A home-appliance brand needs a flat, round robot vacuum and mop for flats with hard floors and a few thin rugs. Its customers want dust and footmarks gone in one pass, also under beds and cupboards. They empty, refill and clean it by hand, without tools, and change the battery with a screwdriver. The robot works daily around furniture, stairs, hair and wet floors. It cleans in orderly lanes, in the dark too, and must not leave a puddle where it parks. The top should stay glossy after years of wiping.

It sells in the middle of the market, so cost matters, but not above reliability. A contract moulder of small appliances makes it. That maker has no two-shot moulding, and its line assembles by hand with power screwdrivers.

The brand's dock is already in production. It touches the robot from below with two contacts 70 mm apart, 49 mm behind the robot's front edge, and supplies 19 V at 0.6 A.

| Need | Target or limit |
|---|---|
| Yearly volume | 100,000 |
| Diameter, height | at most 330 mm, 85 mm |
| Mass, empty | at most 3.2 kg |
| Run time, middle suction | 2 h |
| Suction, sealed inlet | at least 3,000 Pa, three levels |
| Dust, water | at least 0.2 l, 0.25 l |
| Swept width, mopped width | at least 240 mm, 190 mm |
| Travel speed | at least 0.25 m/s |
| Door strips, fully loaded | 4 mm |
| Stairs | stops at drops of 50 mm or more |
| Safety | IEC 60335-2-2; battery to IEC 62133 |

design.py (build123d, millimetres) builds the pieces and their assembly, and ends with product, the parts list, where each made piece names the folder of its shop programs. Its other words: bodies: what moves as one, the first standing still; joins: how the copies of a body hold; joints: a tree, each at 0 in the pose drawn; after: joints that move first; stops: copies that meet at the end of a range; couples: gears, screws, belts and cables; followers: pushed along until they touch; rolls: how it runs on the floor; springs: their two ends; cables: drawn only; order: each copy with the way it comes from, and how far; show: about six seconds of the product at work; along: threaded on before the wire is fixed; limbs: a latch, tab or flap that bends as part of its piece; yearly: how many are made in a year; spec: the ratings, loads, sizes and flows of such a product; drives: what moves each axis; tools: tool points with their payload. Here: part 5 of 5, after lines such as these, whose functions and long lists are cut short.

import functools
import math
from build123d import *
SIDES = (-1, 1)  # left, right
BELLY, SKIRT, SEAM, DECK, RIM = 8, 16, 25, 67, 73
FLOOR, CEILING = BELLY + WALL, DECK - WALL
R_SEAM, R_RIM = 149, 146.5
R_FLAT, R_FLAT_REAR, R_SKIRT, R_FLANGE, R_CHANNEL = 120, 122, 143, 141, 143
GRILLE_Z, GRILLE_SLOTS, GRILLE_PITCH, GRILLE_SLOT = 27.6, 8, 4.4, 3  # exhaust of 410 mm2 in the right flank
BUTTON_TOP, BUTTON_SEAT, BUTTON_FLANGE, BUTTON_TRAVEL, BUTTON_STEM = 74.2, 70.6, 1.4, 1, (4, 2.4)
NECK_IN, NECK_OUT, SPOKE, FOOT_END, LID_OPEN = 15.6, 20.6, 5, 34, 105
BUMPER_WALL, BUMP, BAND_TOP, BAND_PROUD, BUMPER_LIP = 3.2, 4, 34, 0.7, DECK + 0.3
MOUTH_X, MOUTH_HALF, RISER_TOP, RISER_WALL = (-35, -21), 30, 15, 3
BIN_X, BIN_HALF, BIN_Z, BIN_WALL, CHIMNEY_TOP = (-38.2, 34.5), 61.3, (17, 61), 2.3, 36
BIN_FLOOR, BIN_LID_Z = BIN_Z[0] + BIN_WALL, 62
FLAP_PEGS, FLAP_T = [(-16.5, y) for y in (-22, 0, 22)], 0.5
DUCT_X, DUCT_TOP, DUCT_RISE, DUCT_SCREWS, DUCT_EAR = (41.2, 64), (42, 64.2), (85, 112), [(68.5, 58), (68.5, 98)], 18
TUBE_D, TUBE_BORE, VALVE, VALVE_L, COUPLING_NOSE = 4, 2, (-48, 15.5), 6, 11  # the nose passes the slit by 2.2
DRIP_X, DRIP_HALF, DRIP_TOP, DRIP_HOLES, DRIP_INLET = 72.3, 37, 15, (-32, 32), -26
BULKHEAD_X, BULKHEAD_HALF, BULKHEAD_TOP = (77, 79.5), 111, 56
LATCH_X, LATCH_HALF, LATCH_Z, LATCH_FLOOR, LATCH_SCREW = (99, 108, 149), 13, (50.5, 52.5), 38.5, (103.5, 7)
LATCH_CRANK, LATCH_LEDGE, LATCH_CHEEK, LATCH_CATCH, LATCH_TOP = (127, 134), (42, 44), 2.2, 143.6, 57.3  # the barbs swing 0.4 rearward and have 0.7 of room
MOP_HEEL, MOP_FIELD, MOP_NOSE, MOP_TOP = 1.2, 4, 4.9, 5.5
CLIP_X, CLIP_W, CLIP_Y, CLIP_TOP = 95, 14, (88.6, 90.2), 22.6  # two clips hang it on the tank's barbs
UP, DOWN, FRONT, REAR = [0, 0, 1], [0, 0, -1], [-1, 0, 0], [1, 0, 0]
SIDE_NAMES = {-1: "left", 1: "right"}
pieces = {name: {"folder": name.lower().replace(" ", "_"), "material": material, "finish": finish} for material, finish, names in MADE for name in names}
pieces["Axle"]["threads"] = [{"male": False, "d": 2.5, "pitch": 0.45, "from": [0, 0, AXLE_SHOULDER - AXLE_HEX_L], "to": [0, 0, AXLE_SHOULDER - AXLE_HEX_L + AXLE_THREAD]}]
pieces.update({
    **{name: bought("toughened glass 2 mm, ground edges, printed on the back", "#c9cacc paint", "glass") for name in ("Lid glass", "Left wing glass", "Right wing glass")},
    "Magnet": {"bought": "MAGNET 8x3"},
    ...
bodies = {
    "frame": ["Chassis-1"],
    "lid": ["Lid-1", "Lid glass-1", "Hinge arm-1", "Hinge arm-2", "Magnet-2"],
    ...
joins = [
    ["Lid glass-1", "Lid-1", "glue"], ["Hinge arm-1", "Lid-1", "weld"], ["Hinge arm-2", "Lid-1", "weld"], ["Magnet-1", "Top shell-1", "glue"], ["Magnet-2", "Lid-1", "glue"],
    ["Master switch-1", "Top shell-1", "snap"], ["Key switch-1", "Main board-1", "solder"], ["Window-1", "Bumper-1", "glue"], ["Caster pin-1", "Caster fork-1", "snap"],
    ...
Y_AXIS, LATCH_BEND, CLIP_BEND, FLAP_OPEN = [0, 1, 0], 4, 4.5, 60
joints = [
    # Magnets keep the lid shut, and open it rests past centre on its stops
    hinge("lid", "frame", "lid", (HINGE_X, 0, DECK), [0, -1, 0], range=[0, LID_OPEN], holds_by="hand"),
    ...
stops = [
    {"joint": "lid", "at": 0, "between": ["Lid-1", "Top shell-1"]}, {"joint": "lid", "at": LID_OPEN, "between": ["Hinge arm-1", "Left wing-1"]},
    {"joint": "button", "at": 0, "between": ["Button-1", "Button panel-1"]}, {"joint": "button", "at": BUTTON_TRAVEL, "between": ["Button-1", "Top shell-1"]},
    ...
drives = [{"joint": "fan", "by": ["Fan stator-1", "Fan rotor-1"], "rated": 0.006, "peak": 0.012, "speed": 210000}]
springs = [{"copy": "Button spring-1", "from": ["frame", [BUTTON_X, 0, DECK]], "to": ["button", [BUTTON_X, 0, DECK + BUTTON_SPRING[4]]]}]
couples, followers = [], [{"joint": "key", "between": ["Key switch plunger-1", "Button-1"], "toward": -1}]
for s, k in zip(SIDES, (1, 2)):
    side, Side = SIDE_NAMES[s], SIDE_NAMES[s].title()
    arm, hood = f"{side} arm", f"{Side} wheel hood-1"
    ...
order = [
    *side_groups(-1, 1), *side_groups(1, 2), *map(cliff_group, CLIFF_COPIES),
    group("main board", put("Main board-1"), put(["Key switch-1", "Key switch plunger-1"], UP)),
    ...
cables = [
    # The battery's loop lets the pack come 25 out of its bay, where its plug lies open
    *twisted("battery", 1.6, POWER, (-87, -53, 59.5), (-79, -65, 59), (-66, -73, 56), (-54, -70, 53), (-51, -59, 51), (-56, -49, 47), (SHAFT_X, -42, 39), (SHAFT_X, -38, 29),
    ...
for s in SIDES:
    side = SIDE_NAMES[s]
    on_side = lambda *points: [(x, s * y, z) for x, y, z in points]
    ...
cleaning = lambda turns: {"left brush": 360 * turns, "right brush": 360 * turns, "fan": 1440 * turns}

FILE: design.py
product = {
    "name": "Robot vacuum and mop",
    "yearly": 100000,
    "pieces": pieces,
    "bodies": bodies,
    "joins": joins,
    "joints": joints,
    "stops": stops,
    "couples": couples,
    "followers": followers,
    "springs": springs,
    "drives": drives,
    # 0.23 litre of dust and 0.3 of water; the mop's springs keep the caster on the floor even with a full tank
    "tools": [{"on": "Bin-1", "at": [0, 0, BIN_FLOOR], "payload_kg": 0.2}, {"on": "Tank base-1", "at": [R_FLAT_REAR - 13, 0, FLOOR], "payload_kg": 0.3}],
    "limbs": [
        {"name": "tank latch", "of": "Tank latch-1", "box": [[LATCH_X[1], -20, LATCH_LEDGE[0] - 1], [LATCH_X[2] + 1, 20, LATCH_TOP + 1]], "at": [LATCH_X[1], 0, sum(LATCH_Z) / 2], "axis": Y_AXIS, "range": [0, LATCH_BEND]},
        *[{"name": f"{SIDE_NAMES[s]} mop clip", "of": "Mop plate-1", "at": [CLIP_X, s * sum(CLIP_Y) / 2, MOP_TOP + 0.5], "axis": [-s, 0, 0], "range": [0, CLIP_BEND], "after": {"tank": 80},
           "box": [[CLIP_X - CLIP_W, s * CLIP_Y[0] - 5, MOP_TOP + 0.5], [CLIP_X + CLIP_W, s * CLIP_Y[0] + 5, CLIP_TOP + 1]]} for s in SIDES],
        {"name": "flap", "of": "Bin flap-1", "box": [[MOUTH_X[0] - 2, -40, -1], [MOUTH_X[1] + 1, 40, 2]],
         "at": [MOUTH_X[1] + 1, 0, CHIMNEY_TOP + FLAP_T / 2], "axis": Y_AXIS, "range": [0, FLAP_OPEN]},
    ],
    "rolls": {"along": FRONT, "wheels": [["left wheel", "Tyre-1"], ["right wheel", "Tyre-2"], ["caster roller", "Caster roller-1"]]},
    "cables": cables,
    "order": order,
    "show": [
        {"move": {"button": BUTTON_TRAVEL}, "seconds": 0.2},
        {"move": {"button": 0}, "seconds": 0.2},
        {"move": {"roll": 350, **cleaning(4)}, "seconds": 2, "steady": True},
        {"move": {"bumper": BUMP, **cleaning(4.5)}, "seconds": 0.3, "steady": True},
        {"move": {"roll": 150, "bumper": 0, **cleaning(7)}, "seconds": 1.3, "steady": True},
        {"move": {"lid": LID_OPEN}, "seconds": 0.9},
        {"move": {"bin handle": 90}, "seconds": 0.4},
        {"move": {"bin": 55}, "seconds": 0.8},
    ],
    # The watts and hours are those of the middle suction level
    "spec": {"size": [300, 300, 74], "grams": 2700, "volts": 14.4, "watts": 16, "run_hours": 2,
             "flows": [{"of": "air", "in": [sum(MOUTH_X) / 2, 0, BELLY + 2], "out": [sum(DUCT_X) / 2, math.sqrt((R_SEAM - 2) ** 2 - (sum(DUCT_X) / 2) ** 2), GRILLE_Z + 3 * GRILLE_PITCH + GRILLE_SLOT / 2], "open": {"flap": FLAP_OPEN}},
                       {"of": "water", "in": [BULKHEAD_X[1] + COUPLING_NOSE + 1, *VALVE], "out": [DRIP_X, DRIP_HOLES[1], BELLY + 1]}]},
}
